I visited a builder of glass-cutting lines who fits out insulating-glass plants. They want 20 jumbo cutting tables a year, each with a built-in loader. It takes one sheet from a storage rack, lays it down, scores it and passes it forward for breaking out. Today a crane and two people feed each table, and the halls have no room for a separate loading machine.

**Glass**
- Sheets measure up to 6100 x 3300 mm and 1.8 to 25 mm thick.
- The loader lifts 1000 kg. Heavier sheets come by crane, and the table must carry a full 25 mm sheet.
- In the rack, sheets stand on a ledge 250 to 400 mm above the floor, leaning back 5 degrees, in packs up to 700 mm deep. Thin sheets cling together.

**Work**
- Scoring travel is up to 220 m/min both ways, with lines within 0.2 mm.
- Nobody should have to change a tool when the thickness changes.
- The break-out table stands against the front edge, its felt 930 mm above the floor. The whole sheet should pass on to it.

**Site**
- Footprint is at most 9.0 x 6.2 m with the loader at rest, and mass at most 6.5 t.
- Each road load is at most 2.55 m wide.
- Supply is 400 V three-phase, 15 kW, and air at 6 bar.
- There is glass dust and cutting oil everywhere.
- A power failure must not drop a sheet. The customer provides the fence and light barriers.

**Cost**
They can live with a works cost of about EUR 130,000 each. We are steel fabricators and machine builders. Our saw takes 6 m, and none of our mills takes a welded frame or a long beam.

The designer's answer:

**What the glass asks for**

A full 25 mm sheet weighs 6.1 x 3.3 x 0.025 x 2500 = 1258 kg, or 12.3 kN on the deck. The loader's 1000 kg covers full sheets up to 19 mm (956 kg). Spread out, 12.3 kN is only 0.6 kPa, so the deck is easy. The hard cases are the sheet held flat, far from its pivot, and the sheet held upright, deep in the rack.

**A loader inside the table**

A tilting loader lying flat behind the table would add at least the sheet's 3.3 m to a table 5.6 m deep, against 6.2 m allowed. Tilting the whole deck would fit, but would lift the deck's structure with every sheet and disturb the guides beside it. So five arms lie in slots in a fixed deck and only they rise. The slots are 160 mm wide at a pitch of 1330 mm, with round notches where the 230 mm suction cups need more room.

**Reaching into the pack**

A telescopic slide in each arm would need long guides in glass dust, and a further motion to lift the sheet off its ledge. A parallelogram needs only greased pins. They are cut 0.05 mm shorter than their forks measure, as at 0.2 mm tightening would flex the cheeks. Its 1315 mm links turn through 40 degrees and reach 1315 x (sin 48.5 - sin 8.5) = 790 mm into the pack. Drawing back from full reach also lifts the sheet 429 mm along its face. The front sheet, taken 90 mm out, still rises 17 mm. A turnbuckle in each idle link levels its cup beam.

**Two cylinders for five arms**

Separate drives would have to be kept in step, and would cost more. One 160 x 10 mm torque tube joins the arms, and two 100/56 mm hydraulic cylinders turn it.

- **Arms flat:** with its weight put at the middle of the cups, the sheet asks for 9.81 kN x 2.28 m = 22.4 kN m, and the loader's own weight about 10 more. At 180 bar the cylinders pull 2 x 97 kN on a 229 mm lever, which is 44 kN m.
- **Arms at 100 degrees, fully reached:** the sheet hangs 1.58 m behind the pivot and asks for 15.5 kN m. The cylinders now push, 2 x 141 kN on 123 mm, which is 35 kN m.
- **Tube:** it carries at most half of the 32 kN m that the flat arms ask for, or 48 MPa in shear.

A 110 x 10 mm shaft joins the lifting links, driven by two 80/45 mm cylinders. They pull back with at least 2 x 62 kN x 0.251 m = 31 kN m, against at most 11.0 kN m from the sheet at full reach. Both shafts run on ground sleeves in split bronze-lined blocks.

**Holding one sheet, not two**

Twenty cups seal on about 216 mm. At 0.55 bar of vacuum and a friction of 0.5 they hold 20 x 0.0367 m² x 55 kPa x 0.5 = 20 kN, twice the rated load. Two small cups on cylinders of 25 mm stroke peel the sheet's upper part from the next one. Load-holding valves sit on the hydraulic cylinders. A 28 l tank and non-return valves keep the vacuum when the power fails.

**Bringing the sheet forward**

Depending on ledge and pack depth, the sheet's rear edge lands 4.79 to 5.41 m from the front. Fans float it through 2.5 mm jets in the plywood; a full 25 mm sheet needs a mean of 62 mm of water under its whole area, and the fans give 280. Three pushers on the bridge square the sheet and pass it on. Each pad stands on an arm 260 mm long, without which it would stop that far short of the front edge, and its lane is cut on through the front edging. The pushers get behind the sheet only forward of about 4.57 m. A longer bridge travel would push the guides past the deck. Instead, an acetal finger in the scoring head dips behind the far edge and draws the sheet in. A nut locks its thread, which could otherwise work loose. The pushers' tongues run 4 mm below felt level in sunk lanes, so they catch 1.8 mm glass.

**A bridge longer than saw and mill**

A welded steel beam with the same walls would weigh 2.9 times as much as aluminium. The 7.9 m beam is therefore one 6063 extrusion, sawn into lengths of 5320 and twice 1290 mm. Splice bars, fishplates and pusher plates join them, with dowel holes reamed through both pieces at once. The splices are screwed up on a straight bed, and the rails are clamped to the extrusion's own shoulders.

The steel frame can't be milled either. Ground bars are set straight on jack screws against the side beams, bolted and grouted, and carry rails and racks. The beam is fixed at the left truck and floats on short rails at the right. Over 6.64 m and 20 K, aluminium outgrows steel by 1.5 mm.

A drive at one end only would skew the bridge, so each end has a motor on a 64 mm pinion. Together they give 2 x 40 / 0.032 = 2.5 kN, and 9.4 kN at peak, for about 470 kg. At 220 m/min they turn at 1094 rpm. The peak radial tooth load is 4.69 / cos 20 = 5.0 kN, and the motor bearing takes 6. The carriage has 1.19 kN at peak for about 50 kg. Slit hubs clamp the pinions without play.

**Four wheels ready at once**

A single holder would stop the line at each change of thickness. The head carries four wheels in three sizes, each on its own air cylinder of 16 to 25 mm bore, with 99 to 257 N net of its spring. One long pinion steers all four, each about its own axis. Raised wheels stand 36 mm above the felt, and the stroke is 40 mm.

**Twenty a year**

This volume and the cost aim rule out dies, except the beam's extrusion die, which serves about 158 m a year. The frame is sawn box tube, the steel plates are laser-cut, and only smaller parts are milled. Cylinders, guides, racks, motors, cups, fans and energy chains are bought. Guides have wipers and self-lubricating blocks.

**Building and servicing it**

The frame is four weldments with dowelled flanges. After levelling come the power pack and vacuum unit, then the fans in front of them, then the loader from the rear into its open blocks. Boards, felt, guides, trucks, beam, head and mast follow.

Cables end at coded connectors on the left rear. One energy chain feeds the bridge and one the carriage. Hoses loop round the pivots so that they open as the arms rise. Cups unscrew from above, and split caps free the shafts.

**Check against the brief**

- **Sheet size and thickness:** met. The deck is 6300 mm wide between its edgings, and a raised wheel clears 25 mm glass by 11 mm.
- **1000 kg lift:** met by calculation for both axes. Cup friction on oily glass is to be tested. Twice the load needs a friction of 0.49, which oil undercuts on plain cups, so these have a tread made for oily sheet. They must hold twice 1000 kg in that test.
- **12.3 kN on the deck:** met. The cross beam, the weakest, sees 0.61 x 1.63 x 2² / 8 = 0.5 kN m, or 11 MPa of 235.
- **Rack:** pack depth not shown. The front sheet stands 90 mm out, so 700 mm of pack uses up all 790 mm of reach, with none left to press the cups. The pack must stand some 20 mm nearer, which still lifts that sheet 12 mm.
- **Clinging sheets:** to be tested.
- **220 m/min:** met. Rated power over torque gives the bridge motors 1194 rpm for 1094, and the carriage's 2010 for 1459.
- **0.2 mm lines:** to be tested. The rails follow the extrusion, so its straightness must first be measured and corrected for in the controller.
- **Thickness change without a tool change:** not shown for all glass. All four wheels are ground to 140 degrees, and thick glass usually takes a blunter one, so the coarse wheel's angle must be settled by scoring trials.
- **Height of 930 mm:** met, with the felt drawn at 930.
- **Whole sheet passed on:** met on one condition. At the front end of the bridge's travel the pads stand at the front edge. The break-out table must float the sheet too, which the buyer has yet to agree, as the bridge pushes with at most 900 N while a pusher is down. If one pad takes it all, 130 mm below its pivot and 100 mm beside it, that makes 900 N x 0.164 m = 148 N m. Glass that rubs along the pad with a friction of 0.3 adds up to 270 N x 0.28 m = 76 N m in the crank, and 270 N x 0.32 m = 86 N m where the pivot screw enters its plate. The 24 mm crank then sees about 40 MPa of the 240 that its aluminium bears, and its hardened M20 pivot screw about 490 MPa of the 1080 that class 12.9 bears. Preload and fatigue in its thread are still to be worked out, and may call for a thicker screw.
- **Footprint:** met, about 8.2 x 5.6 m of 9.0 x 6.2 with the chain's bend.
- **Mass:** met. The budget is 5.3 t, but the pieces add up to nearer 5.7 t, of 6.5 allowed.
- **Road width:** met, 2.33 m of 2.55 for the widest part of the frame, with the loader's links and cup beams sent apart from its arms.
- **15 kW:** met by calculation. Power pack, fans and vacuum pump are rated at 11.6 kW in all, and at 85% efficiency draw 13.6 kW. With bridge, carriage and steering at work instead of the power pack, the ratings add up to 16.5 kW, though these motors need full power only in short bursts. The drives therefore share a limit of 9 kW from the supply, and the power pack stands still meanwhile. With 4.1 / 0.85 = 4.8 kW for fans and vacuum pump, and 0.2 kW for the controls, that makes 14.0 kW. A run-up to 220 m/min takes 3.4 kJ, and so about 0.4 s instead of 0.2.
- **Air at 6 bar:** met, as all air cylinders are rated at that.
- **Dust and oil:** to be tested.
- **Power failure:** provided for only as long as the vacuum holds, which is to be tested. Since it fades in time, a hand pump of 45 cm³ a stroke, not in the model yet, comes with the table, to stand outside the fence and lay the sheet down first. Without current, valves on the power pack switch the cylinders' lines to its four hoses, which run along the floor. Drawing back from full reach takes 2 x 0.344 dm² x 2.37 dm = 1.6 l of oil, and from 100 degrees the swing cylinders take 2 x 0.785 dm² x 4.46 dm = 7.0 l. That means some 190 strokes, or over six minutes at 30 a minute, and the vacuum must outlast them.
- **Cost:** not costed. Parts and hours must be added up against the EUR 130,000. Shared cylinders, sawn tube, grouted seats and a single die serve it.

**What could still drop a sheet**

Two tests hold up the release. The cups must hold twice 1000 kg on oily glass, and after a power failure the vacuum must outlast the work at the hand pump. Failing that, the arms need more cups, or the vacuum unit a larger tank.

design.py (build123d, millimetres) builds the pieces and their assembly, and ends with product, the parts list, where each made piece names the folder of its shop programs. Part 1 of 6:

FILE: design.py
"""Glass cutting table for 6100 x 3300 sheets, with five loading arms in its deck."""

from itertools import product as pairs
from math import acos, atan, atan2, cos, degrees, hypot, pi, radians, sin, tan

from build123d import *


UP, DOWN, RIGHT, LEFT, BACK, FRONT = (0, 0, 1), (0, 0, -1), (1, 0, 0), (-1, 0, 0), (0, 1, 0), (0, -1, 0)
SIDES = (-1, 1)
BASE = (Align.CENTER, Align.CENTER, Align.MIN)
THREAD_PITCH = {3: 0.5, 4: 0.7, 5: 0.8, 6: 1, 8: 1.25, 10: 1.5, 12: 1.75, 16: 2, 20: 2.5, 24: 3}
CLEARANCE = {3: 3.4, 4: 4.5, 5: 5.5, 6: 6.6, 8: 9, 10: 11, 12: 13.5, 16: 17.5, 20: 22, 24: 26}
COUNTERBORE = {5: 10, 6: 11, 8: 15}


def row(count, step, middle=0):
    return [middle + (k - (count - 1) / 2) * step for k in range(count)]


# ---- Deck: x along the bridge, y from the discharge edge to the rack edge
DECK_HALF, DECK_DEPTH, DECK_Z = 3150, 5400, 930
FELT_T, BOARD_T = 3, 22
FRAME_Z = DECK_Z - FELT_T - BOARD_T
EDGING_W, EDGING_H, EDGE_R = 40, 60, 2
MID_Y = (EDGING_W + DECK_DEPTH) / 2
ARM_PITCH, SLOT_W, SLOT_Y = 1330, 160, 1930
LANE_W, SUNK = 24, 8  # lanes, slats and cups lie so far under the felt, and the pushers' tongues run in that depth
ARMS_X, PANELS_X, LANES_X = row(5, ARM_PITCH), row(4, ARM_PITCH), row(3, 2 * ARM_PITCH)
FINGER_HALF = (ARM_PITCH - SLOT_W) / 2
NOTCHED_MID_Y, NOTCH_PITCH, NOTCH_R = 2840, 360, 125
NOTCHES_Y, CUPS_MID_Y = row(5, NOTCH_PITCH, NOTCHED_MID_Y), NOTCHED_MID_Y + NOTCH_PITCH / 2
CUPS_Y = NOTCHES_Y[1:]  # all on a 3210 sheet, wherever in the pack it stands
RAMP_END, RAMP_L, RAMP_DROP, KNEE_R = 5350, 200, 17, 30  # the deck's rear edge falls away inside the circle that the sheet sweeps
FRONT_L, NOTCHED_L = (SLOT_Y - EDGING_W) / 2, 2 * (NOTCHED_MID_Y - SLOT_Y)
REAR_L = RAMP_END - SLOT_Y - NOTCHED_L
FRONT_MID_Y, REAR_MID_Y = EDGING_W + FRONT_L, RAMP_END - REAR_L / 2
FRONT_ROWS_Y = row(2, FRONT_L, FRONT_MID_Y)
JOISTS_X = row(3, 510)
FRONT_SCREWS, NOTCHED_SCREWS, REAR_SCREWS = row(2, 660), row(2, 1680), row(2, 1260, -RAMP_L / 2)
CORNER_SCREWS = row(2, FRONT_L + 660)
FINGER_SCREWS_Y = [NOTCHED_MID_Y + y for y in NOTCHED_SCREWS] + [REAR_MID_Y + y for y in REAR_SCREWS]
JET_D, DIMPLE_D, FRONT_DIMPLE_D = 2.5, 14, 6
NOTCHED_JETS, REAR_JETS = list(pairs(row(10, 100), row(15, 120))), list(pairs(row(10, 100), row(12, 120, -90)))
FRONT_JETS = list(pairs((-350, -150, 150, 350), row(4, 240)))
GLIDES_X, GLIDE_Y, GLIDE_D = row(4, 1630), 105, 40
SIDE_EDGING_L, FRONT_EDGING_L = (DECK_DEPTH - EDGING_W) / 2, DECK_HALF + EDGING_W
EDGING_SCREWS, EDGING_SCREW_Z = row(4, 800), 885

# ---- Frame: box tubes are width, height, wall
SIDE_BEAM, HEADER, SILL, LEG, POST = (150, 200, 5), (100, 200, 4), (100, 160, 4), (150, 100, 4), (100, 100, 4)
JOIST, TIE, RUNNER, BEARER, TRAY_ARM = (50, 100, 3), (160, 160, 6), (100, 160, 8), (60, 60, 8), (60, 40, 5)
INNER_X = DECK_HALF - SIDE_BEAM[0]
LEG_X = DECK_HALF - SIDE_BEAM[0] / 2
BAY, SILL_Z0 = 1630, 120
LEGS_Y = [EDGING_W + LEG[1] / 2 + k * BAY for k in range(4)]
BAYS_Y, BAY_CLEAR = [y + BAY / 2 for y in LEGS_Y[:3]], BAY - LEG[1]
SILL_Z1, UNDER_Z = SILL_Z0 + SILL[1], FRAME_Z - SIDE_BEAM[1]
LEG_L, POST_L = UNDER_Z - SILL_Z0, UNDER_Z - SILL_Z1
SILL_Z, BEAM_Z, JOIST_Z = SILL_Z0 + SILL[1] / 2, FRAME_Z - SIDE_BEAM[1] / 2, FRAME_Z - JOIST[1] / 2
CAP_T, STOP_T = 4, 20
SIDE_L = DECK_DEPTH - EDGING_W - 2 * STOP_T
JOIST_Y0 = EDGING_W + HEADER[0]
JOIST_L = RAMP_END - CAP_T - JOIST_Y0
JOIST_Y = JOIST_Y0 + JOIST_L / 2
NARROW_MID_X = (ARMS_X[-1] + SLOT_W / 2 + DECK_HALF) / 2
OUTER_JOIST_X = 2 * NARROW_MID_X - LEG_X
OUTRIGGER_L = INNER_X - OUTER_JOIST_X - JOIST[0] / 2
HEAD_L = 2 * JOISTS_X[-1] + JOIST[0]
CHAMBER_W, CHAMBER_T, CHAMBER_Z = JOISTS_X[-1] - JOIST[0], 2.5, 815
CHAMBERS_X = [x + side * JOISTS_X[-1] / 2 for x in PANELS_X for side in SIDES]
SEAM_STRIP, BOARD_SEAMS_Y = (CHAMBER_W, 40, 12), (FRONT_MID_Y, SLOT_Y, SLOT_Y + NOTCHED_L)
POSTS_X = row(2, 2000)
RUNNER_Y0, RUNNER_L, RUNNER_FOOT_Y = LEGS_Y[2] + SILL[0] / 2, 2200, 5450
RUNNER_Y = RUNNER_Y0 + RUNNER_L / 2
# The frame travels as four weldments, none over 2350 wide. They meet under the three middle slots in bolted flanges, dowelled at the works once the table is level.
SPLITS_X, FLANGE_T, FLANGE_EAR, FLANGE_BOLT, DOWEL_D = ARMS_X[1:4], 15, 50, 12, 10
MODULES = list(zip([-INNER_X] + [x + FLANGE_T for x in SPLITS_X], [x - FLANGE_T for x in SPLITS_X] + [INNER_X]))
SILL_FLANGE, BEAM_FLANGE, TIE_FLANGE = [
    dict(y=row(2, width), z=row(2, height + 2 * FLANGE_EAR), bolts=list(pairs(row(2, width - 40), row(2, height + FLANGE_EAR))), dowels=list(pairs([0], row(2, height + FLANGE_EAR))))
    for width, height, _ in (SILL, POST, TIE)]
HEADER_FLANGE = dict(y=(-50, 100), z=(-150, 100), bolts=[(-25, -125), (75, -125), (75, -25), (75, 75)], dowels=[(25, -125), (75, 25)], duct=(80, 180))
TIE_Y, TIE_SPLIT_X = 4020, 1260
SHORT_TIE, LONG_TIE = (PANELS_X[2] + RUNNER[0] / 2, TIE_SPLIT_X - FLANGE_T), (TIE_SPLIT_X + FLANGE_T, PANELS_X[3] - RUNNER[0] / 2)
REST_Y, REST_SWITCH_Y, REST_H, SWITCH_GAP = -35, 35, 70, 3
FOOT_PLATE_T = 20
PANEL_W, PANEL_H, PANEL_T, PANEL_Z = 1496, 575, 1.5, 457.5
PANEL_FLANGE, PANEL_FLANGE_H = 22, 240
PANEL_SCREWS = list(pairs(row(2, 1000), (SILL_Z - PANEL_Z, UNDER_Z + 15 - PANEL_Z)))
FRONT_PANELS_X = row(4, 1500)
SEAT_W, SEAT_T, SEAT_L, SEAT_Z, GROUT_T = 100, 15.5, 5280, 800, 4.5
SEAT_BOLTS_Y, SEAT_BOLT_Z, SEAT_JACKS, JACK_SCREW = row(17, 320), 788, list(pairs(row(9, 640), row(2, 76, SEAT_Z))), (8, 16)
PLANTS_X, PLANT_W, PLANT_BOLTS_X = row(2, 4000), 480, row(2, 400)
FAN_Y, FAN_BOLTS_Y, FAN_OUTLET_X, INLET_D = 360, row(2, 280), -100, 70
GASKET_T, GASKET_GAP = 12, 8  # foam, squeezed by a third
PUMP_Y, PUMP_BOLTS_Y, PLANT_FOOT_T, PLANT_BOLT = 1250, row(2, 600), 6, 8
INLET_PLATE, INLET_PLATE_X = (360, 400, 6), -3136
INLET_PLATE_Y, INLET_PLATE_Z = LEGS_Y[3] + LEG[1] / 2 + INLET_PLATE[0] / 2, UNDER_Z - INLET_PLATE[1] / 2
INLET_PLACES, INLET_PORT, INLET_SCREWS = [(y, z) for z in row(4, 80) for y in row(2, 180)], (68, 40), row(2, 120)
SERVO_PORTS, (POWER_PORT, CONTROL_PORT), (EARTH_PLACE, AIR_PORT) = INLET_PLACES[:2] + INLET_PLACES[4:6], INLET_PLACES[2:4], INLET_PLACES[6:]
INLET_PORTS = [POWER_PORT, CONTROL_PORT, AIR_PORT, *SERVO_PORTS]
STOP_BUTTON_Z = 620
EARTH_STUD = (12, 14, 6, 6)  # body and height, thread and its length

# ---- Loader: points are (y, z) as parked
PIVOT, LINK_PIVOT, IDLE_PIVOT = (5300, 430), (5100, 615), (3900, 430)
LINK_RUN, LINK_RISE = 1300, 195
LINK_L = hypot(LINK_RUN, LINK_RISE)
BEAM_PIVOT, DROP_PIVOT = [(y - LINK_RUN, z + LINK_RISE) for y, z in (LINK_PIVOT, IDLE_PIVOT)]
SWING_RANGE, REACH_RANGE = 100, 40
TORQUE_TUBE, LINK_SHAFT, SHAFT_L = (160, 10), (110, 10), 5480
MAIN_JOURNAL, LINK_JOURNAL, JOURNAL_PLAY = (180, 190), (125, 130), 0.2  # bore of the block, length
MAIN_ARM, LIFT_LINK, IDLE_LINK, CUP_BEAM = (80, 160, 5), (80, 80, 5), (60, 60, 4), (80, 80, 4)
ARM_HALF, PLATE_T, END_T, WELD_GAP = MAIN_ARM[0] / 2, 10, 5, 0.2
MAIN_ARM_Y, MAIN_ARM_L = 4590, 1250
LIFT_LINK_Y, LIFT_LINK_L, LIFT_LINK_Z = 4622.5, 1515, 860
EYE_W, EYE_R, EYE_NECK, NIPPLE_Y, BUSH_D, BUSH_L, BUSH_FLANGE = 76, 35, 55, -8, 36, 30, (46, 1.5)
ADJUSTER_D, ADJUSTER_L = 24, 200
IDLE_LINK_L = (LINK_L - ADJUSTER_L) / 2 - PLATE_T - EYE_NECK
REST_POST, REST_PLATE = (50, 100, 5), (70, 140)
REST_POST_Z0, REST_POST_Z1 = PIVOT[1] + MAIN_ARM[1] / 2, LIFT_LINK_Z - LIFT_LINK[1] / 2 - REST_H - PLATE_T
CUP_Z = DECK_Z - SUNK
SLAT_W, SLAT_T, SLAT_L, SLAT_Y, SLAT_SCREWS, SLAT_SUNK = 120, 22, 1560, 4610, row(3, 680), 1.5
PIN_D, SWING_PIN_D, PIN_PLAY, PIN_HEAD_T, PIN_WASHER_T, PIN_SCREW = 30, 40, 0.1, 5, 4, (10, 20)  # pressing closes a bush by half of the play
CUP_BEAM_Y0, CUP_BEAM_Y1 = 2240, BEAM_PIVOT[0] - EYE_NECK - END_T
CUP_BEAM_Y, CUP_BEAM_Z = (CUP_BEAM_Y0 + CUP_BEAM_Y1) / 2, BEAM_PIVOT[1]
CUP_BEAM_TOP = CUP_BEAM_Z + CUP_BEAM[1] / 2
CUP_D, CUP_H, STEM_D, STEM_THREAD, GUIDE_D, GUIDE_FLANGE = 230, 24, 18, 16, 26, (40, 4)
SPRING_COLLAR = (40, 36, 10)  # diameter, across its flats, thickness
SPRING_COLLAR_Z, CUP_BEAM_BOTTOM = CUP_Z - CUP_H - SPRING_COLLAR[2], CUP_BEAM_TOP - CUP_BEAM[1]
STEM_Z = CUP_BEAM_BOTTOM + 8  # the shoulder lies inside the guide, so that the lock nut sets the cup's height by 4 either way
STEM_L = SPRING_COLLAR_Z - STEM_Z
SPRING_D, SPRING_WIRE, SPRING_COILS, SPRING_FREE, CUP_TRAVEL = 32, 3, 3, 42, 12
SPRING_L = SPRING_COLLAR_Z - CUP_BEAM_TOP - GUIDE_FLANGE[1]
MANIFOLD, MANIFOLD_Y, MANIFOLD_Z, MANIFOLD_SCREWS = (34, 600, 40), 3030, 826, row(2, 480)
SEPARATOR_W, SEPARATOR_L, SEPARATOR_SUNK, SEPARATOR_SCREWS = 47, 69, 5, list(pairs(row(2, 32.5), repeat=2))  # ISO 21287, 32 x 25
SEPARATOR_Y, SEPARATOR_STROKE, SEPARATOR_ROD_D = 2300, 25, 12
DRIVEN_ARMS = (1, 3)
# split plummer blocks: bore, centre height, width, foot length and height, cap radius, ear height, cap and foot bolts (place, size)
# they are shimmed into line under their feet; the shims are left out
MAIN_BLOCK = dict(bore=MAIN_JOURNAL[0], height=130, width=120, length=460, foot=42, radius=122, ear=45, cap=(130, 16), bolt=(190, 20))
LINK_BLOCK = dict(bore=LINK_JOURNAL[0], height=85, width=70, length=280, foot=27, radius=85, ear=30, cap=(92, 12), bolt=(122, 16))
PAD_T, MAIN_COLLAR, LINK_COLLAR = 20, (220, 20), (150, 4)
MAIN_CHOCK, LINK_CHOCK = (100, 40, 50), (70, 30, 20)
# hydraulic cylinders: bore, rod, stroke, closed length, pin, eye width
SWING_RAM = dict(bore=100, rod=56, stroke=460, closed=842, pin=SWING_PIN_D, eye=60)
REACH_RAM = dict(bore=80, rod=45, stroke=250, closed=575, pin=PIN_D, eye=28)
RAM_NECK, RAM_WALL = 85, 10
SWING_RAMS_X, SWING_ANCHOR, SWING_LEVER, SWING_LUG_T = row(2, 3560), (4180, 300), (170, -245), 20
SWING_EYE = (PIVOT[0] + SWING_LEVER[0], PIVOT[1] + SWING_LEVER[1])
REACH_LUG_H, REACH_LUG_T = 60, 15
REACH_ANCHOR = (4200, PIVOT[1] + MAIN_ARM[1] / 2 + REACH_LUG_H)
REACH_EYE = (4750, LIFT_LINK_Z - LIFT_LINK[1] / 2 - REACH_LUG_H)
SWING_FORK, REACH_FORK = SWING_RAM["eye"] / 2 + 1, REACH_RAM["eye"] / 2 + 1
LINK_GRIP, REACH_GRIP, SWING_GRIP = ARM_HALF + PLATE_T, REACH_FORK + REACH_LUG_T, SWING_FORK + SWING_LUG_T

# ---- Bridge
BRIDGE_Y, BRIDGE_Z, BRIDGE_HALF = 670, 1015, 3950
BRIDGE_W, BRIDGE_H, DECKING_H, STEP_Y = 260, 190, 215, -67
NEAR_Y, FAR_Y, BRIDGE_TOP = BRIDGE_Y - BRIDGE_W / 2, BRIDGE_Y + BRIDGE_W / 2, BRIDGE_Z + DECKING_H
SEAM_X = LANES_X[-1]  # the one extrusion is sawn into three lengths of under 6 m
BRIDGE_OUTLINE = [(-130, 0), (130, 0), (130, DECKING_H), (STEP_Y, DECKING_H), (STEP_Y, BRIDGE_H), (-126, BRIDGE_H), (-130, 186), (-130, 136), (-128.5, 134),
                  (-128.5, 130), (-130, 128), (-130, 66), (-128.5, 64), (-128.5, 60), (-130, 58)]
BRIDGE_CELLS = [[(-120, 13), (-90, 13), (-81.5, 4.5), (-2, 4.5), (-2, 210.5), (-57, 210.5), (-57, 185.5), (-124, 185.5), (-125.5, 184), (-125.5, 115),
                 (-120, 109), (-120, 85), (-125.5, 79), (-125.5, 43), (-120, 37)],
                [(2, 4.5), (81.5, 4.5), (90, 13), (120, 13), (120, 205), (90, 205), (84.5, 210.5), (2, 210.5)]]
BRIDGE_RIBS, RIB_H = [(14, 20), (145, 170)], 3  # shoulders for the two rails and the rack
BRIDGE_WALL, BRIDGE_PAD, BRIDGE_SOLE = 4.5, 10, 13
NEAR_ROWS_Z, SOLE_ROWS = (1040, 1112), row(2, 210)
END_CAP_T, END_CAP_SCREWS = 3, [(-123, 7), (123, 7), (123.5, 208.5), (-125, 97)]
FISHPLATE, FISHPLATE_SCREWS = (400, 250, 8), list(pairs((-160, -60, 60, 160), SOLE_ROWS))
FISHPLATE_DOWELS = list(pairs(row(2, 220), SOLE_ROWS))
SPLICE_BAR, SPLICE_SCREWS, SPLICE_DOWELS = (400, 80, 15), list(pairs((-170, -40, 40, 170), row(2, 50))), row(2, 210)
SPLICE_Z, SPLICE_Y = 1098, BRIDGE_Y + 43  # one bar inside the rear wall, one inside the top
SPLICE_DOWEL_L, PUSHER_DOWEL_L = 24, 30  # all four walls of a seam are dowelled, in holes drilled and reamed through both pieces once they are screwed together
BRIDGE_EARTH = (-3620, BRIDGE_Y + SOLE_ROWS[1], BRIDGE_Z)
CABLE_PORT_D, CABLE_PORT_X, CABLE_PORTS_Y, CABLE_EXIT, VALVE_PORT = 50, 3520, row(2, 84), (55, BRIDGE_Y + 45), (1050, 1172, 25)
STEP_PORT_D, STEP_PORT_X, STEP_PORT_Y = 40, 3560, 573
# Each long rail and rack is clamped to its shoulder, and its threads are spotted through its own holes.
# profile rails: rail width and height, block width, length and overall height, screw size, counterbore depth, block's screws across and along
SIDE_GUIDE = dict(w=28, h=26, block=(60, 100, 45), screw=8, sunk=12, holes=(40, 40))
BEAM_GUIDE = dict(w=20, h=17.5, block=(44, 78, 30), screw=5, sunk=8.5, holes=(32, 36))
RACK_W, RACK_H, RACK_SUNK, RACK_HOLE, RACK_MODULE = 24, 22, 7, 13, 2  # teeth down
SEAT_X = DECK_HALF + GROUT_T + SEAT_T
SIDE_RAIL_Z, SIDE_RAIL_L, SIDE_RAIL_HOLES, SIDE_RAIL_PITCH = 830, 5180, 65, 80
SIDE_RAIL_Y, SIDE_RAIL_SCREWS = MID_Y + SIDE_RAIL_PITCH / 2, row(SIDE_RAIL_HOLES, SIDE_RAIL_PITCH)  # the blocks go on through the gap at its front end
SIDE_RACK_Z, SIDE_RACK_L, SIDE_RACK_SCREWS, SIDE_PINION_R = 754, 5000, row(40, 125), 32
DATUM_T, DATUM_Z = 5, (SIDE_RACK_Z + RACK_H, SIDE_RAIL_Z - SIDE_GUIDE["w"] / 2)
SIDE_BLOCKS_Y, TRUCK_HALF, BRIDGE_RANGE = row(2, 340), 230, (-200, 4375)
LIMITS_Y, LIMIT_Z, LIMIT_PORT, LIMIT_STUD = row(2, 4240), SEAT_BOLT_Z, 16, (12, 45)
# hydraulic safety shock absorbers: thread and pitch, stroke, button to body, body length, rod and button diameter, lock ring
# They stand along the travel and meet the trucks and the saddle where the ranges end; the rails run on under their whole stroke.
SIDE_BUFFER = dict(d=45, pitch=1.5, stroke=75, out=90, body=150, rod=14, button=35, ring=(57, 10))
BEAM_BUFFER = dict(d=33, pitch=1.5, stroke=50, out=81, body=108, rod=10, button=25, ring=(40, 7))
SIDE_BUFFER_Z, SIDE_BUFFERS_Y = 815, [BRIDGE_Y + end + side * TRUCK_HALF for end, side in zip(BRIDGE_RANGE, SIDES)]
# servo motors: flange, its thickness, length, pilot, bolt circle and size, shaft diameter and length, key width, the shaft's shoulder,
# flange to the far face of the pinion, screws in the pinion's hub
BRIDGE_SERVO = dict(flange=192, t=18, length=350, pilot=180, circle=215, screw=12, shaft=38, out=80, key=10, shoulder=45, pinion=69, hub_screws=3)
CARRIAGE_SERVO = dict(flange=130, t=12, length=230, pilot=110, circle=145, screw=8, shaft=22, out=47, key=8, shoulder=30, pinion=47, hub_screws=1)
STEERING_SERVO = dict(flange=60, t=8, length=120, pilot=50, circle=70, screw=5, shaft=14, out=30)
PILOT_H, PILOT_PLAY = 3, 0.1
# The rack pinions have a slit clamping hub, bore F7 on the k6 shaft: it slides over the key up to the shaft's shoulder, and its screws take up the play
HUB_Z, HUB_WALL, HUB_PLAY, HUB_LEAD, HUB_SLIT = -5, 10, 0.02, 0.5, 2
HUB_SCREW, HUB_SCREW_PITCH, HUB_SCREW_SEAT = (5, 16), 13, 7
TRUCK_X, TRUCK_T, TRUCK_Z = SEAT_X + SIDE_GUIDE["block"][2], 25, SIDE_RACK_Z - SIDE_PINION_R
TRUCK_FACE = TRUCK_X + TRUCK_T
SEAT_PLATE, SEAT_PLATE_X = (230, BRIDGE_W, 20), 3320
# The beam is bolted to the left truck, and floats along its own length on two short rails over the right one
FLOAT_H, FLOAT_X, FLOAT_RAIL_L, FLOAT_RAIL_SCREWS, FLOAT_BLOCKS = BEAM_GUIDE["block"][2], 3335, 240, row(4, 60), row(2, 110)
TRUCK_TOP = BRIDGE_Z - FLOAT_H - SEAT_PLATE[2]
GUSSET, GUSSET_SCREWS_X, GUSSET_SCREWS_Z = (160, 20, 125), (50, 130), (35, 95)
GUSSET_Z = TRUCK_TOP - GUSSET[2]
PACKER, PACKER_X, PACKER_BOLTS = (180, 40, FLOAT_H), 3340, row(2, 130)
TRUCK_TOP_SCREWS, BEAM_BOLTS_X, SEAT_SLOT = row(2, 200), [PACKER_X + x for x in PACKER_BOLTS], 8
COVER, COVER_FOOT, COVER_T, COVER_Y, COVER_Z, COVER_SCREWS = (200, 170), (60, 80), 2, 224, 915, list(pairs([-40], row(2, 50)))
HOOD, HOOD_T = (390, 224, 175), 3
ANGLE_W, ANGLE_T, ANGLE_SCREWS, ANGLE_SCREW_Z = 120, 4, row(2, 80), 608
# energy chains: width, height, pitch, degrees that a link turns, and links in the lower and the upper run as parked; one link for two rungs
TOP_CHAIN = dict(w=220, h=55, pitch=180, turn=45, lower=19, upper=1)
SIDE_CHAIN = dict(w=180, h=50, pitch=165, turn=60, lower=14, upper=2)
CHAIN_T, CHAIN_FOOT, CHAIN_PIN, CHAIN_PLAY = 6, 12, 20, 3
CHAIN_ANCHOR, CHAIN_GRIP, CHAIN_SCREWS = 150, (60, 18), row(2, 30)
for chain in (TOP_CHAIN, SIDE_CHAIN):
    chain["grip"] = CHAIN_ANCHOR + (chain["lower"] - chain["upper"]) * chain["pitch"] - CHAIN_GRIP[0]
    chain["screws"] = list(pairs(CHAIN_SCREWS, row(2, chain["w"] + 2 * CHAIN_GRIP[1])))
SIDE_CHAIN_X, SIDE_CHAIN_TOP, SIDE_FIX_Y, TRAY_ARM_L = -3480, 556, BRIDGE_Y + SIDE_CHAIN["grip"], 440
TROUGH, TROUGH_T, TROUGH_Z, TROUGH_SEATS = (204, 1400, 60), 2, SILL_Z0 + TRAY_ARM[1], row(2, 1250)
TROUGHS_Y = row(2, TROUGH[1], SIDE_FIX_Y - TROUGH_SEATS[1] - TROUGH[1] / 2)
TRAY_ARMS_Y = [y + along for y in TROUGHS_Y for along in TROUGH_SEATS]
TRAY_L, TRAY_W, TRAY_H, TRAY_T, MAT_T, WALL_T = 2520, 297, 58, 2, 2, 3
TRAYS_X, TRAY_Y0 = row(3, TRAY_L, 160), BRIDGE_Y + STEP_Y
TRAY_Y, TRAY_HOLES, TRAY_HOLE_D = 750, row(12, 210), 120
TRAY_SCREW_Y, CHAIN_FIX_X = BRIDGE_Y + SOLE_ROWS[1], 210
TRAY_SCREWS = [-1050, *(CHAIN_FIX_X + x for x in CHAIN_SCREWS), 1050]
WALL_H, WALL_SCREWS, WALL_SCREW_H = 59, row(8, 315), 13
TRAY_FLOOR = BRIDGE_TOP + MAT_T + TRAY_T
ROOF_Z, TOP_CHAIN_GRIP = 1780, TRAYS_X[1] + CHAIN_FIX_X + TOP_CHAIN["grip"]
FASCIA_L, FASCIA_T, FASCIA_SCREWS = 945, 1.5, row(4, 255)
FASCIAS_X = [x for side in SIDES for x in row(2, FASCIA_L, side * ARM_PITCH)]  # each fascia is folded in two lengths
FASCIA_OUT, FASCIA_Z = 35, (1126, 1090, 985)
ISLAND, ISLAND_X, ISLAND_SCREWS = (295, 44, 60), FASCIAS_X[2], FASCIA_SCREWS[1:3]

# ---- Pushers: x from the middle of the lane
PUSHER_PLATE, PUSHER_Z = (740, 20, 140), 1090
PUSHER_FACE, PUSHER_Y = NEAR_Y - PUSHER_PLATE[1], 492
PUSHER_SCREWS, PUSHER_DOWELS = list(pairs((-355, -60, 60, 355), NEAR_ROWS_Z)), list(pairs(row(2, 440), NEAR_ROWS_Z[1:]))
CRANK_X, CRANK_Z, CRANK_T, CRANK_ARM, CRANK_BORE = -100, 1060, 24, 60, 32
PUSHER_STROKE, PUSHER_BORE_X = 25, 230
CRANK_PIN_X, CRANK_RANGE = CRANK_X - PUSHER_STROKE / 2, 2 * degrees(atan(PUSHER_STROKE / 2 / CRANK_ARM))
SHOULDER_D, SHOULDER_THREAD, SHOULDER_HEAD = 25, (20, 27), (36, 16)  # ISO 7379
PAD_W, PAD_DEPTH, PAD_H, PAD_SCREWS, PAD_WASHER = 40, 20, 60, list(pairs(row(2, 20), [42])), (18, 1.6, 6.4)
PAD_ARM_L, PAD_ARM_H = PUSHER_Y - CRANK_T / 2 - PAD_DEPTH + BRIDGE_RANGE[0], 46  # at the front end of the bridge's travel the pads stand at the deck's front edge
TONGUE_W, TONGUE_H = 8, 10
PAD_DIP = SUNK / 2  # the tongue passes under the thinnest glass and over the lane, with beam and deck up to 4 out of true
PAD_DROP, CRANK_DROP = CRANK_Z - DECK_Z + PAD_DIP, 120
PUSHER_RAM_Z, PUSHER_RAM_SCREWS = CRANK_Z + CRANK_ARM, [(20, -30), (300, 30)]
SENSOR_X, SENSOR_SCREWS = -320, row(2, 40)

# ---- Carriage and head, as parked
GUIDES_Z, BLOCKS_X, CARRIAGE_RANGE = (1045, 1195), (3560, 3835), (-6540, 10)
GUIDE_X, GUIDE_L, GUIDE_SCREWS = 420, 7040, row(117, 60)
BEAM_RACK_Z, BEAM_RACK_L, BEAM_RACK_SCREWS, BEAM_PINION_R = 1138, 6750, row(54, 125), 24
DRIVE_X, DRIVE_Z = 3710, BEAM_RACK_Z - BEAM_PINION_R
SADDLE, SADDLE_X, SADDLE_Z = (610, 20, 217), 3605, 1113.5
SADDLE_Y0 = FAR_Y + BEAM_GUIDE["block"][2]
SADDLE_Y1 = SADDLE_Y0 + SADDLE[1]
SADDLE_NOTCH_X, SADDLE_NOTCH_H, BEAM_BUFFER_Y, BEAM_BUFFER_Z = 3810, 92, SADDLE_Y0 + SADDLE[1] / 2, 1118
BEAM_BUFFERS_X = [edge + end for edge, end in zip((SADDLE_X - SADDLE[0] / 2, SADDLE_NOTCH_X), CARRIAGE_RANGE)]
BRACKET, BRACKET_SCREWS = (40, 70, 80), list(pairs(row(2, 20), row(2, 58)))
BRACKETS_X = [x + side * 110 for x, side in zip(BEAM_BUFFERS_X, SIDES)]
CARRIAGE_LIMITS_X, CARRIAGE_LIMIT_Z = (-2900, 3400), 1078
RISER, RISER_X, RISER_Z, RISER_BOLTS = (290, 56, 40), 3765, 1202, row(3, 110, 20)
MAST_W, MAST_D, MAST_T, MAST_LIP, MAST_X = 380, 124, 4, 34, 3810
MAST_Y0, MAST_Z0, MAST_Z1 = SADDLE_Y1 + RISER[1], RISER_Z - RISER[2] / 2, ROOF_Z - 5
MAST_Z, MAST_H = (MAST_Z0 + MAST_Z1) / 2, MAST_Z1 - MAST_Z0
MAST_PLATE, MAST_PLATE_SCREWS, MAST_PLATE_SCREW_Z = (360, 12, 240), row(3, 150), 1408
MAST_PORT, LID_T, LID_SCREWS = (60, 1660, 40), 2, list(pairs(row(2, MAST_W - 42), row(2, 480)))
ROOF_Y0, ROOF_EAR, ROOF_SCREWS, ROOF_SCREW_Z = 560, (112, 60), (35, 89), 1740
CARD, CARD_AT, CARD_SCREWS, STANDOFF_L = (120, 80, 1.6), (3740, 1580), list(pairs(row(2, 110), row(2, 70))), 12
CARD_HOLE_D, CARD_PLUG_Y, CARD_SENSOR_X = 3.2, 32, 24
HEAD_SENSOR, SADDLE_EARTH = (3612, 1060), (3600, 1120)
VALVES, VALVES_AT, VALVES_SCREWS = (220, 70, 100), (3790, 1340), row(2, 200)
TANK_AT, TANK_SCREWS = (3950, 1500), row(2, 56)
OIL_PORT = (TANK_AT[0], TANK_AT[1] - 180, 16)
HEAD_X, HEAD_Y, HEAD_W, HEAD_FRONT = 3400, 1000, 140, 1180
GUIDE_BLOCK_Z, GUIDE_BLOCK_H, HEAD_PLATE_Z, HEAD_PLATE_H = 1015, 40, 1180, 20
HEAD_SCREWS, GUARD_SCREWS, HEAD_DOWELS, HEAD_DOWEL = row(3, 40), row(2, 90), row(2, 116), (6, 32)
GEAR_MODULE, PINION_TEETH, GEAR_TEETH, BACKLASH = 1.25, 36, 60, 0.1
TOOL_CIRCLE = GEAR_MODULE * (PINION_TEETH + GEAR_TEETH) / 2
TOOLS = [(TOOL_CIRCLE * cos(radians(a)), TOOL_CIRCLE * sin(radians(a))) for a in (45, 135, 225, 315)]
TOOL_BORES, WHEELS_D = (16, 20, 20, 25), (4.1, 5.6, 5.6, 8)
# ISO 6432 cylinders by bore: nose thread (pitch 1.5) and its length, rod, pitch and length of the rod's thread, mounting face to the rod's end, return spring at full stroke in N
ISO_6432 = {16: dict(nose=(16, 17), rod=6, pitch=1, thread=16, out=38, spring=22), 20: dict(nose=(22, 20), rod=8, pitch=1.25, thread=20, out=44, spring=30),
            25: dict(nose=(22, 22), rod=10, pitch=1.25, thread=22, out=50, spring=38)}
TOOL_STROKE, TOOL_LIFT = 40, 36  # a raised wheel clears 25 mm glass, and still reaches 1.8 mm glass where the deck lies low
HOLDER_H, SPINDLE_D, SPINDLE_PLAY, SPINDLE_TOP, TOOL_BUSH = 15, 12, 0.04, 1126, (16, 15)
SPINDLE_Z, SPINDLE_BORE = DECK_Z + TOOL_LIFT + HOLDER_H, 5
DRAW_Y, DRAW_BORE, DRAW_D, DRAW_PLAY, DRAW_L, DRAW_THREAD_L = 150, 20, 32, 0.25, 202, 18
GEAR_Z, GEAR_HUB, GEAR_FACE = 1096, (24, 12), 10
PINION_Z, PINION_FACE, PINION_HUB, PINION_BORE_L, PINION_SET_Z = 1065, 55, (26, 70), 26, 113
GUARD, GUARD_X0, GUARD_Z, GUARD_T = (500, 270, 390), 3290, 1205, 2


# ---- Features that many pieces share

def facing(point, way):
    return Location(Plane(origin=point, z_dir=way))


def drill(d, depth, way, points):
    with Locations(*[facing(point, way) for point in points]):
        Cylinder(d / 2, depth, align=BASE, mode=Mode.SUBTRACT)


def tap(d, depth, way, points):
    """A blind thread, with its core hole three pitches deeper and the drill's point."""
    core, deep = (d - THREAD_PITCH[d]) / 2, depth + 3 * THREAD_PITCH[d]
    tool = turned((0, 0), (d / 2, 0), (d / 2, depth), (core, depth), (core, deep), (0, deep + core * tan(radians(31))))
    with Locations(*[facing(point, way) for point in points]):
        add(tool, mode=Mode.SUBTRACT)


def ream(d, depth, way, points):
    """A blind dowel hole, with the drill's point."""
    tool = turned((0, 0), (d / 2, 0), (d / 2, depth), (0, depth + d / 2 * tan(radians(31))))
    with Locations(*[facing(point, way) for point in points]):
        add(tool, mode=Mode.SUBTRACT)


def counterbore(d, sunk, depth, way, points):
    drill(COUNTERBORE[d], sunk, way, points)
    drill(CLEARANCE[d], depth, way, points)


def countersink(d, depth, way, points, sunk=0):
    """For an ISO 10642 screw, whose head is 2.24 d across."""
    rim, shank = 1.12 * d + sunk, CLEARANCE[d] / 2
    tool = turned((0, 0), (rim, 0), (shank, rim - shank), (shank, depth), (0, depth))
    with Locations(*[facing(point, way) for point in points]):
        add(tool, mode=Mode.SUBTRACT)


def block(x, y, z, mode=Mode.ADD):
    with Locations((sum(x) / 2, sum(y) / 2, sum(z) / 2)):
        Box(abs(x[1] - x[0]), abs(y[1] - y[0]), abs(z[1] - z[0]), mode=mode)


def rod(d, length, way, *points):
    with Locations(*[facing(point, way) for point in points]):
        Cylinder(d / 2, length, align=BASE)


def span(size, middle=0):
    return middle - size / 2, middle + size / 2


def polygon(plane, *corners):
    with BuildSketch(plane) as sketch:
        with BuildLine():
            Polyline(*corners, close=True)
        make_face()
    return sketch.sketch


def turned(*corners):
    """The solid of a profile (radius, z)."""
    with BuildPart() as part:
        revolve(polygon(Plane.XZ, *corners), Axis.Z)
    return part.part


def outline(plane, *circles):
    """A face whose edge runs anticlockwise round the circles (u, v, radius); a negative radius is a hollow corner."""
    runs = []
    for a, b in zip(circles, circles[1:] + circles[:1]):
        normal = atan2(b[1] - a[1], b[0] - a[0]) - acos((a[2] - b[2]) / hypot(b[0] - a[0], b[1] - a[1]))
        runs.append([(u + r * cos(normal), v + r * sin(normal)) for u, v, r in (a, b)])
    with BuildSketch(plane) as sketch:
        with BuildLine():
            for run, following in zip(runs, runs[1:] + runs[:1]):
                TangentArc(run[1], following[0], tangent=Line(*run) % 1)
        make_face()
    return sketch.sketch


def rounded(plane, width, height, radius):
    with BuildSketch(plane) as sketch:
        RectangleRounded(width, height, radius)
    return sketch.sketch


def folded(plane, thickness, *corners, radius=None):
    """The section of a sheet along its middle line; unless it is given, the inside radius is one thickness."""
    with BuildSketch(plane) as sketch:
        with BuildLine():
            FilletPolyline(*corners, radius=(radius or thickness) + thickness / 2)
        trace(line_width=thickness)
    return sketch.sketch


def box_tube(size, length, plane):
    width, height, wall = size
    with BuildSketch(plane) as section:
        RectangleRounded(width, height, 2 * wall)
        RectangleRounded(width - 2 * wall, height - 2 * wall, wall, mode=Mode.SUBTRACT)
    extrude(section.sketch, amount=length / 2, both=True)


def involute_gear(plane, teeth, module=GEAR_MODULE):
    """Involute teeth of 20 degrees, with a tooth on the x axis."""
    pitch = module * teeth / 2
    base, root, tip = pitch * cos(radians(20)), pitch - 1.25 * module, pitch + module
    involute = lambda r: tan(acos(min(base / r, 1))) - acos(min(base / r, 1))
    half = lambda r: (pi * module / 2 - BACKLASH) / (2 * pitch) + involute(pitch) - involute(r)
    at = lambda r, angle: (r * cos(angle), r * sin(angle))
    radii, step = (root, pitch - 0.3 * module, tip), 2 * pi / teeth
    with BuildSketch(plane) as sketch:
        with BuildLine():
            for angle in [k * step for k in range(teeth)]:
                rising, falling = [[at(r, angle + side * half(r)) for r in radii] for side in SIDES]
                ThreePointArc(*rising)
                Line(rising[-1], falling[-1])
                ThreePointArc(*falling[::-1])
                Line(falling[0], at(root, angle + step - half(root)))
        make_face()
    return sketch.sketch


def bolt_circle(servo):
    return list(pairs(*[row(2, servo["circle"] * cos(radians(45)))] * 2))


def block_holes(guide):
    return list(pairs(row(2, guide["holes"][1]), row(2, guide["holes"][0])))


# ---- Frame

def plain_tube(size, length, plane):
    with BuildPart() as tube:
        box_tube(size, length, plane)
    return tube.part


def make_leg():
    return plain_tube(LEG, LEG_L, Plane.XY)


def make_front_leg():
    """Carries a stop button on its outer face."""
    outside, z = LEG[0] / 2, STOP_BUTTON_Z - SILL_Z0 - LEG_L / 2
    with BuildPart() as leg:
        box_tube(LEG, LEG_L, Plane.XY)
        drill(5, LEG[2], LEFT, [(outside, 0, z + up) for up in INLET_SCREWS])
        drill(LIMIT_PORT, LEG[0], LEFT, [(outside, 0, z)])
    return leg.part


def make_post():
    return plain_tube(POST, POST_L, Plane.XY)


def make_cross_beam(x0, x1):
    return plain_tube(POST, x1 - x0, Plane.YZ)


def make_cross_head():
    return plain_tube(POST, HEAD_L, Plane.YZ)


def make_outrigger():
    return plain_tube(JOIST, OUTRIGGER_L, Plane.YZ)


def make_side_beam(side):
    width, height, wall = SIDE_BEAM
    boards = [FRONT_MID_Y + y for y in CORNER_SCREWS] + FINGER_SCREWS_Y
    edging = [(y + along, EDGING_SCREW_Z) for y in row(2, SIDE_EDGING_L, MID_Y) for along in EDGING_SCREWS]
    panels = [(y + along, PANEL_Z + up) for y in BAYS_Y for along, up in PANEL_SCREWS if up > 0]
    with BuildPart() as beam:
        box_tube(SIDE_BEAM, SIDE_L, Plane.XZ)
        drill(6, wall, DOWN, [(0, y - MID_Y, height / 2) for y in boards])
        drill(6, wall, (-side, 0, 0), [(side * width / 2, y - MID_Y, z - BEAM_Z) for y, z in edging + panels])
        drill(8, wall, (-side, 0, 0), [(side * width / 2, y, SEAT_BOLT_Z - BEAM_Z) for y in SEAT_BOLTS_Y])
        if side < 0:
            drill(LIMIT_PORT, width, RIGHT, [(-width / 2, y, LIMIT_Z - BEAM_Z) for y in LIMITS_Y])  # leads of the two travel switches
    return beam.part


def between(x0, x1, points):
    """Those of the points that fall on the length from x0 to x1, measured from its middle."""
    return [(x - (x0 + x1) / 2, y, z) for x, y, z in points if x0 < x < x1]


def make_header(x0, x1):
    """The front beam is also the duct from the fans to the eight air chambers."""
    width, height, wall = HEADER
    edging = [(x + along, EDGING_SCREW_Z) for x in row(2, FRONT_EDGING_L) for along in EDGING_SCREWS]
    panels = [(x + along, PANEL_Z + up) for x in FRONT_PANELS_X for along, up in PANEL_SCREWS if up > 0]
    inlets = between(x0, x1, [(x + FAN_OUTLET_X, 0, -height / 2) for x in PLANTS_X])
    with BuildPart() as header:
        box_tube(HEADER, x1 - x0, Plane.YZ)
        drill(6, wall, BACK, between(x0, x1, [(x, -width / 2, z - BEAM_Z) for x, z in edging + panels]))
        drill(60, wall, FRONT, between(x0, x1, [(x, width / 2, (CHAMBER_Z + FRAME_Z) / 2 - BEAM_Z) for x in CHAMBERS_X]))
        if inlets:
            drill(INLET_D, wall, UP, inlets)
    return header.part


def make_sill(x0, x1, front=False):
    width, height, wall = SILL
    feet = between(x0, x1, [(x, 0, -height / 2) for x in POSTS_X])
    with BuildPart() as sill:
        box_tube(SILL, x1 - x0, Plane.YZ)
        if feet:
            drill(CLEARANCE[24], height, UP, feet)
        if front:
            drill(6, wall, BACK, between(x0, x1, [(x + along, -width / 2, 0) for x in FRONT_PANELS_X for along, up in PANEL_SCREWS if up < 0]))
    return sill.part


def make_flange(size):
    """The header's flanges go together with sealant."""
    with BuildPart() as flange:
        block(span(FLANGE_T), size["y"], size["z"])
        fillet(flange.edges().filter_by(Axis.X), 8)
        if "duct" in size:
            extrude(rounded(Plane.YZ, *size["duct"], 8), amount=FLANGE_T, both=True, mode=Mode.SUBTRACT)
        drill(CLEARANCE[FLANGE_BOLT], FLANGE_T, LEFT, [(FLANGE_T / 2, y, z) for y, z in size["bolts"]])
        drill(DOWEL_D, FLANGE_T, LEFT, [(FLANGE_T / 2, y, z) for y, z in size["dowels"]])
    return flange.part


def make_runner():
    """Carries a main block, and with it the moment of the raised sheet."""
    (width, height, wall), (place, bolt) = RUNNER, MAIN_BLOCK["bolt"]
    with BuildPart() as runner:
        box_tube(RUNNER, RUNNER_L, Plane.XZ)
        drill(CLEARANCE[24], wall, UP, [(0, RUNNER_FOOT_Y - RUNNER_Y, -height / 2)])
        drill(CLEARANCE[bolt], wall, DOWN, [(0, PIVOT[0] + side * place - RUNNER_Y, height / 2) for side in SIDES])
    return runner.part


def make_side_rail():
    with BuildPart() as rail:
        box_tube(JOIST, BAY_CLEAR, Plane.XZ)
        drill(6, JOIST[2], LEFT, [(JOIST[0] / 2, along, PANEL_Z + up - SILL_Z0 - JOIST[1] / 2) for along, up in PANEL_SCREWS if up < 0])
    return rail.part


def make_joist():
    boards = [y + along for y in FRONT_ROWS_Y for along in FRONT_SCREWS] + FINGER_SCREWS_Y
    with BuildPart() as joist:
        box_tube(JOIST, JOIST_L, Plane.XZ)
        drill(6, JOIST[2], DOWN, [(0, y - JOIST_Y, JOIST[1] / 2) for y in boards])
    return joist.part


def make_tie(x0, x1):
    rests = between(x0, x1, [(ARM_PITCH, y, TIE[1] / 2) for y in (REST_Y, REST_SWITCH_Y)])
    with BuildPart() as tie:
        box_tube(TIE, x1 - x0, Plane.YZ)
        if rests:
            drill(12, TIE[2], DOWN, rests)
    return tie.part


def make_bearer():
    bolts = [FAN_Y + y for y in FAN_BOLTS_Y] + [PUMP_Y + y for y in PUMP_BOLTS_Y]
    with BuildPart() as bearer:
        box_tube(BEARER, BAY_CLEAR, Plane.XZ)
        drill(PLANT_BOLT, BEARER[2], DOWN, [(0, y - BAYS_Y[0], BEARER[1] / 2) for y in bolts])
    return bearer.part


def make_tray_arm():
    with BuildPart() as arm:
        box_tube(TRAY_ARM, TRAY_ARM_L, Plane.YZ)
        drill(5, TRAY_ARM[2], DOWN, [(SIDE_CHAIN_X + DECK_HALF + TRAY_ARM_L / 2, y, TRAY_ARM[1] / 2) for y in CHAIN_SCREWS])
    return arm.part


def end_plate(size, thickness):
    width, height, wall = size
    with BuildPart() as plate:
        extrude(rounded(Plane.XZ, width, height, 2 * wall), amount=thickness / 2, both=True)
    return plate.part


def make_side_beam_cap():
    """Its ear holds a shock absorber in line with the truck plate."""
    (left, right), (low, high) = span(SIDE_BEAM[0] - 20), span(SIDE_BEAM[1] - 20)
    x, z = TRUCK_X + TRUCK_T / 2 - LEG_X, SIDE_BUFFER_Z - BEAM_Z
    with BuildPart() as cap:
        extrude(outline(Plane.XZ, (left, low, 10), (right + 50, low, 10), (x, z, 48), (right + 16, z + 54, -6), (right, high, 10), (left, high, 10)), amount=STOP_T / 2, both=True)
        drill(SIDE_BUFFER["d"] + 1, STOP_T, BACK, [(x, -STOP_T / 2, z)])
    return cap.part


def make_chamber_end():
    return end_plate((HEAD_L, *JOIST[1:]), CAP_T)


def make_joist_cap():
    return end_plate(JOIST, CAP_T)


def make_chamber_floor():
    with BuildPart() as floor:
        Box(CHAMBER_W, JOIST_L / 2, CHAMBER_T, align=BASE)
    return floor.part


def make_seam_strip():
    """Backs a butt between two chamber floors or two boards."""
    with BuildPart() as strip:
        Box(*SEAM_STRIP, align=BASE)
    return strip.part


def make_foot_plate():
    with BuildPart() as plate:
        extrude(rounded(Plane.XY, *LEG[:2], 2 * LEG[2]), amount=FOOT_PLATE_T)
        drill(24, FOOT_PLATE_T, UP, [(0, 0, 0)])
    return plate.part


def seat_strip(thickness, z):
    """A strip as long as the guide seat, with holes for the seat's bolts."""
    block((0, thickness), span(SEAT_L), [edge - SEAT_Z for edge in z])
    drill(CLEARANCE[8], thickness, RIGHT, [(0, y, SEAT_BOLT_Z - SEAT_Z) for y in SEAT_BOLTS_Y])

def make_guide_seat():
    # A ground bar, jacked straight off the welded beam to 0.03 and grouted, as no mill here takes the weldment
    holes = [(8, pairs(row(SIDE_RAIL_HOLES + 1, SIDE_RAIL_PITCH), [SIDE_RAIL_Z])), (6, pairs(SIDE_RACK_SCREWS, [SIDE_RACK_Z + RACK_HOLE])),
             (JACK_SCREW[0], SEAT_JACKS), (12, pairs(LIMITS_Y, [LIMIT_Z]))]
    with BuildPart() as seat:
        seat_strip(SEAT_T, span(SEAT_W, SEAT_Z))
        for d, places in holes:
            drill(d, SEAT_T, RIGHT, [(0, y, z - SEAT_Z) for y, z in places])
    return seat.part


def make_seat_grout():
    with BuildPart() as grout:
        seat_strip(GROUT_T, span(SEAT_W, SEAT_Z))
        drill(CLEARANCE[JACK_SCREW[0]], GROUT_T, RIGHT, [(0, y, z - SEAT_Z) for y, z in SEAT_JACKS])
        drill(LIMIT_PORT, GROUT_T, RIGHT, [(0, y, LIMIT_Z - SEAT_Z) for y in LIMITS_Y])
    return grout.part


def make_datum_strip():
    """The rail lies on one ground edge and the rack against the other, which keeps the mesh even; the truck is shifted on its blocks to set it."""
    with BuildPart() as strip:
        seat_strip(DATUM_T, DATUM_Z)
        drill(CLEARANCE[12], DATUM_T, RIGHT, [(0, y, LIMIT_Z - SEAT_Z) for y in LIMITS_Y])
    return strip.part


def block_pad(size, beyond=0):
    place, bolt = size["bolt"]
    with BuildPart() as pad:
        extrude(rounded(Plane.XY, size["width"], size["length"] + 2 * beyond, 5), amount=PAD_T)
        drill(bolt, PAD_T, DOWN, [(0, side * place, PAD_T) for side in SIDES])
    return pad.part


def make_main_block_pad():
    return block_pad(MAIN_BLOCK)


def make_chock(size):
    """Welded against the foot of a plummer block, so that the cylinders' force isn't left to its bolts."""
    with BuildPart() as chock:
        Box(*size, align=BASE)
    return chock.part


def make_anchor_lug():
    tie_back, tie_top = TIE_Y + TIE[0] / 2 - SWING_ANCHOR[0], SILL_Z1 - SWING_ANCHOR[1]
    with BuildPart() as lug:
        extrude(outline(Plane.YZ, (0, 0, 55), (-200, 10, 20), (-200, -140, 20), (-50, -140, 20)), amount=SWING_LUG_T / 2, both=True)
        block(span(SWING_LUG_T), (-300, tie_back), (-300, tie_top), Mode.SUBTRACT)
        drill(SWING_PIN_D, SWING_LUG_T, LEFT, [(SWING_LUG_T / 2, 0, 0)])
    return lug.part


def make_inlet_plate():
    width, height, thickness = INLET_PLATE
    with BuildPart() as plate:
        block((0, thickness), span(width), span(height))
        for y, z in INLET_PORTS:
            extrude(rounded(Plane(origin=(0, y, z), x_dir=BACK, z_dir=RIGHT), *INLET_PORT, 5), amount=thickness, mode=Mode.SUBTRACT)
        drill(5, thickness, RIGHT, [(0, y + along, z) for y, z in INLET_PORTS for along in INLET_SCREWS])
        drill(EARTH_STUD[2], thickness, RIGHT, [(0, *EARTH_PLACE)])
    return plate.part


def make_panel():
    """Lies on the frame with its back at y = 0; the flanges reach in between the rails."""
    edge, middle = (PANEL_W - PANEL_T) / 2, -PANEL_T / 2
    flat = PANEL_W / 2 - 3 * PANEL_T
    with BuildPart() as panel:
        extrude(folded(Plane.XY, PANEL_T, (-edge, PANEL_FLANGE), (-edge, middle), (edge, middle), (edge, PANEL_FLANGE)), amount=PANEL_FLANGE_H / 2, both=True)
        extrude(rounded(Plane.XZ, 2 * flat, PANEL_H, 5), amount=PANEL_T)
        drill(CLEARANCE[6], PANEL_T, FRONT, [(x, 0, z) for x, z in PANEL_SCREWS])
    return panel.part


def make_fan_gasket():
    with BuildPart() as gasket:
        extrude(rounded(Plane.XY, 110, 90, 5), amount=GASKET_T)
        drill(INLET_D, GASKET_T, UP, [(0, 0, 0)])
    return gasket.part


def make_trough():
    width, length, height = TROUGH
    edge = (width - TROUGH_T) / 2
    with BuildPart() as trough:
        extrude(folded(Plane.XZ, TROUGH_T, (-edge, height), (-edge, TROUGH_T / 2), (edge, TROUGH_T / 2), (edge, height)), amount=length / 2, both=True)
        drill(CLEARANCE[5], TROUGH_T, UP, [(0, y + along, 0) for y in TROUGH_SEATS for along in CHAIN_SCREWS])
    return trough.part


# ---- Deck

def deck_board(x, length, screws, jets=(), notches=(), ramp=False):
    end = length / 2
    with BuildPart() as board:
        block(x, span(length), (0, BOARD_T))
        if ramp:
            extrude(polygon(Plane.YZ, (end - RAMP_L, BOARD_T), (end, BOARD_T - RAMP_DROP), (end, BOARD_T)), amount=x[1], both=True, mode=Mode.SUBTRACT)
        if notches:
            drill(2 * NOTCH_R, BOARD_T, UP, [(at, y - NOTCHED_MID_Y, 0) for at in notches for y in NOTCHES_Y])
        if jets:
            drill(JET_D, BOARD_T, UP, [(*jet, 0) for jet in jets])
        countersink(6, BOARD_T, DOWN, [(*screw, BOARD_T) for screw in screws])
    return board.part


def make_front_board():
    return deck_board(((LANE_W - ARM_PITCH) / 2, ARM_PITCH / 2), FRONT_L, pairs(JOISTS_X, FRONT_SCREWS), FRONT_JETS)


def make_notched_board():
    return deck_board(span(2 * FINGER_HALF), NOTCHED_L, pairs(JOISTS_X, NOTCHED_SCREWS), NOTCHED_JETS, span(ARM_PITCH))


def make_rear_board():
    return deck_board(span(2 * FINGER_HALF), REAR_L, pairs(JOISTS_X, REAR_SCREWS), REAR_JETS, ramp=True)


NARROW_W = DECK_HALF - ARMS_X[-1]
NARROW_SCREWS = (OUTER_JOIST_X - ARMS_X[-1], LEG_X - ARMS_X[-1])


def make_corner_board():
    return deck_board((LANE_W / 2, NARROW_W), 2 * FRONT_L, pairs(NARROW_SCREWS, CORNER_SCREWS))


def make_narrow_notched_board():
    return deck_board((SLOT_W / 2, NARROW_W), NOTCHED_L, pairs(NARROW_SCREWS, NOTCHED_SCREWS), notches=[0])


def make_narrow_rear_board():
    return deck_board(span(NARROW_W - SLOT_W / 2), REAR_L, pairs(span(LEG_X - OUTER_JOIST_X), REAR_SCREWS), ramp=True)


def felt_blank(front, finger, notches):
    """The part before the slots and the finger between them, which bends down the ramp; the origin is at the slots' end."""
    end = RAMP_END - SLOT_Y
    block(front, (-2 * FRONT_L, 0), span(FELT_T))
    extrude(folded(Plane.YZ.offset(sum(finger) / 2), FELT_T, (0, 0), (end - RAMP_L, 0), (end, -RAMP_DROP), radius=KNEE_R), amount=abs(finger[1] - finger[0]) / 2, both=True)
    drill(2 * NOTCH_R, FELT_T, DOWN, [(x, y - SLOT_Y, FELT_T / 2) for x in notches for y in NOTCHES_Y])


def make_wide_felt(panel):
    lane = SIDES[panel % 2]
    jets = [(x, y + middle - SLOT_Y) for middle, grid in ((NOTCHED_MID_Y, NOTCHED_JETS), (REAR_MID_Y, REAR_JETS)) for x, y in grid]
    with BuildPart() as felt:
        felt_blank((lane * (ARM_PITCH - LANE_W) / 2, -lane * ARM_PITCH / 2), span(2 * FINGER_HALF), span(ARM_PITCH))
        drill(DIMPLE_D, FELT_T, DOWN, [(x, y, FELT_T / 2) for x, y in jets])
        drill(FRONT_DIMPLE_D, FELT_T, DOWN, [(x, y + middle - SLOT_Y, FELT_T / 2) for middle in FRONT_ROWS_Y for x, y in FRONT_JETS])
        drill(GLIDE_D + 1, FELT_T, DOWN, [(GLIDES_X[panel] - PANELS_X[panel], GLIDE_Y - SLOT_Y, FELT_T / 2)])
    return felt.part


def make_narrow_felt(side):
    with BuildPart() as felt:
        felt_blank((side * LANE_W / 2, side * NARROW_W), (side * SLOT_W / 2, side * NARROW_W), [0])
    return felt.part


def make_lane_strip():
    with BuildPart() as strip:
        Box(LANE_W, 2 * FRONT_L, BOARD_T + FELT_T - SUNK, align=BASE)
    return strip.part


def make_edging(length, lanes=()):
    with BuildPart() as edging:
        extrude(rounded(Plane.YZ, EDGING_W, EDGING_H, EDGE_R), amount=length / 2, both=True)
        countersink(6, EDGING_W, BACK, [(x, -EDGING_W / 2, EDGING_SCREW_Z - DECK_Z + EDGING_H / 2) for x in EDGING_SCREWS])
        for x in lanes:
            block(span(LANE_W, x), span(2 * EDGING_W), (EDGING_H / 2 - SUNK, EDGING_H), Mode.SUBTRACT)
    return edging.part


def make_front_edging(side):
    """The lanes run on through it, so that the pushers reach the front edge."""
    return make_edging(FRONT_EDGING_L, [x - side * FRONT_EDGING_L / 2 for x in LANES_X if x * side >= 0])


# ---- Loader

def make_shaft(size):
    """Cold-drawn tube to EN 10305-1; what is strung on it is cut to its measured size. It runs on its journals."""
    d, wall = size
    with BuildPart() as shaft:
        with BuildSketch(Plane.YZ):
            Circle(d / 2)
            Circle(d / 2 - wall, mode=Mode.SUBTRACT)
        extrude(amount=SHAFT_L / 2, both=True)
    return shaft.part


def make_shaft_cap(size):
    """Smaller than its tube by a wall, which leaves room for the fillet weld."""
    d, wall = size
    with BuildPart() as cap:
        with BuildSketch():
            Circle((d - wall) / 2)
        extrude(amount=END_T)
    return cap.part


def make_journal(size, tube):
    """A sleeve on the tube. Those of one shaft are ground in line, between centres, once it is welded and straightened."""
    d, length = size
    with BuildPart() as journal:
        Cylinder((d - JOURNAL_PLAY) / 2, length)
        chamfer(journal.edges().filter_by(GeomType.CIRCLE), 1)
        drill(tube[0] + WELD_GAP, length, UP, [(0, 0, -length / 2)])
    return journal.part


def make_collar(size, journal):
    d, width = size
    with BuildPart() as collar:
        Cylinder(d / 2, width, align=BASE)
        drill(journal[0], width, UP, [(0, 0, 0)])
    return collar.part


def side_plate(thickness, circles, holes):
    with BuildPart() as plate:
        extrude(outline(Plane.YZ, *circles), amount=thickness / 2, both=True)
        for y, z, d in holes:
            drill(d, thickness, LEFT, [(thickness / 2, y, z)])
    return plate.part


def make_main_arm():
    return plain_tube(MAIN_ARM, MAIN_ARM_L, Plane.XZ)


def make_main_arm_cap():
    return end_plate(MAIN_ARM, END_T)


def make_link_block_pad():
    return block_pad(LINK_BLOCK, LINK_CHOCK[1] + 5)


def make_idle_link():
    """Two of these and a turnbuckle, which levels the cup beam, make a link."""
    return plain_tube(IDLE_LINK, IDLE_LINK_L, Plane.XZ)


def make_idle_link_cap():
    with BuildPart() as cap:
        extrude(rounded(Plane.XZ, *IDLE_LINK[:2], 2 * IDLE_LINK[2]), amount=PLATE_T / 2, both=True)
        drill(ADJUSTER_D + WELD_GAP, PLATE_T, BACK, [(0, -PLATE_T / 2, 0)])
    return cap.part


def make_rest_post():
    return plain_tube(REST_POST, REST_POST_Z1 - REST_POST_Z0, Plane.XY)


def make_rest_plate():
    with BuildPart() as plate:
        extrude(rounded(Plane.XY, *REST_PLATE, 10), amount=PLATE_T)
        drill(12, PLATE_T, UP, [(0, y, 0) for y in (REST_Y, REST_SWITCH_Y)])
    return plate.part


def make_tube_cap():
    return end_plate(CUP_BEAM, END_T)


def make_arm_cheek():
    return side_plate(PLATE_T, [(0, 0, 115), (-340, 55, 13), (-340, -55, 13)], [(0, 0, TORQUE_TUBE[0] + WELD_GAP)])


def make_arm_fork():
    return side_plate(PLATE_T, [(0, 0, 45), (200, -52, 13), (200, 52, 13)], [(0, 0, PIN_D)])


def make_swing_lever():
    return side_plate(SWING_LUG_T, [(0, 0, 115), (*SWING_LEVER, 55)], [(0, 0, TORQUE_TUBE[0] + WELD_GAP), (*SWING_LEVER, SWING_PIN_D)])
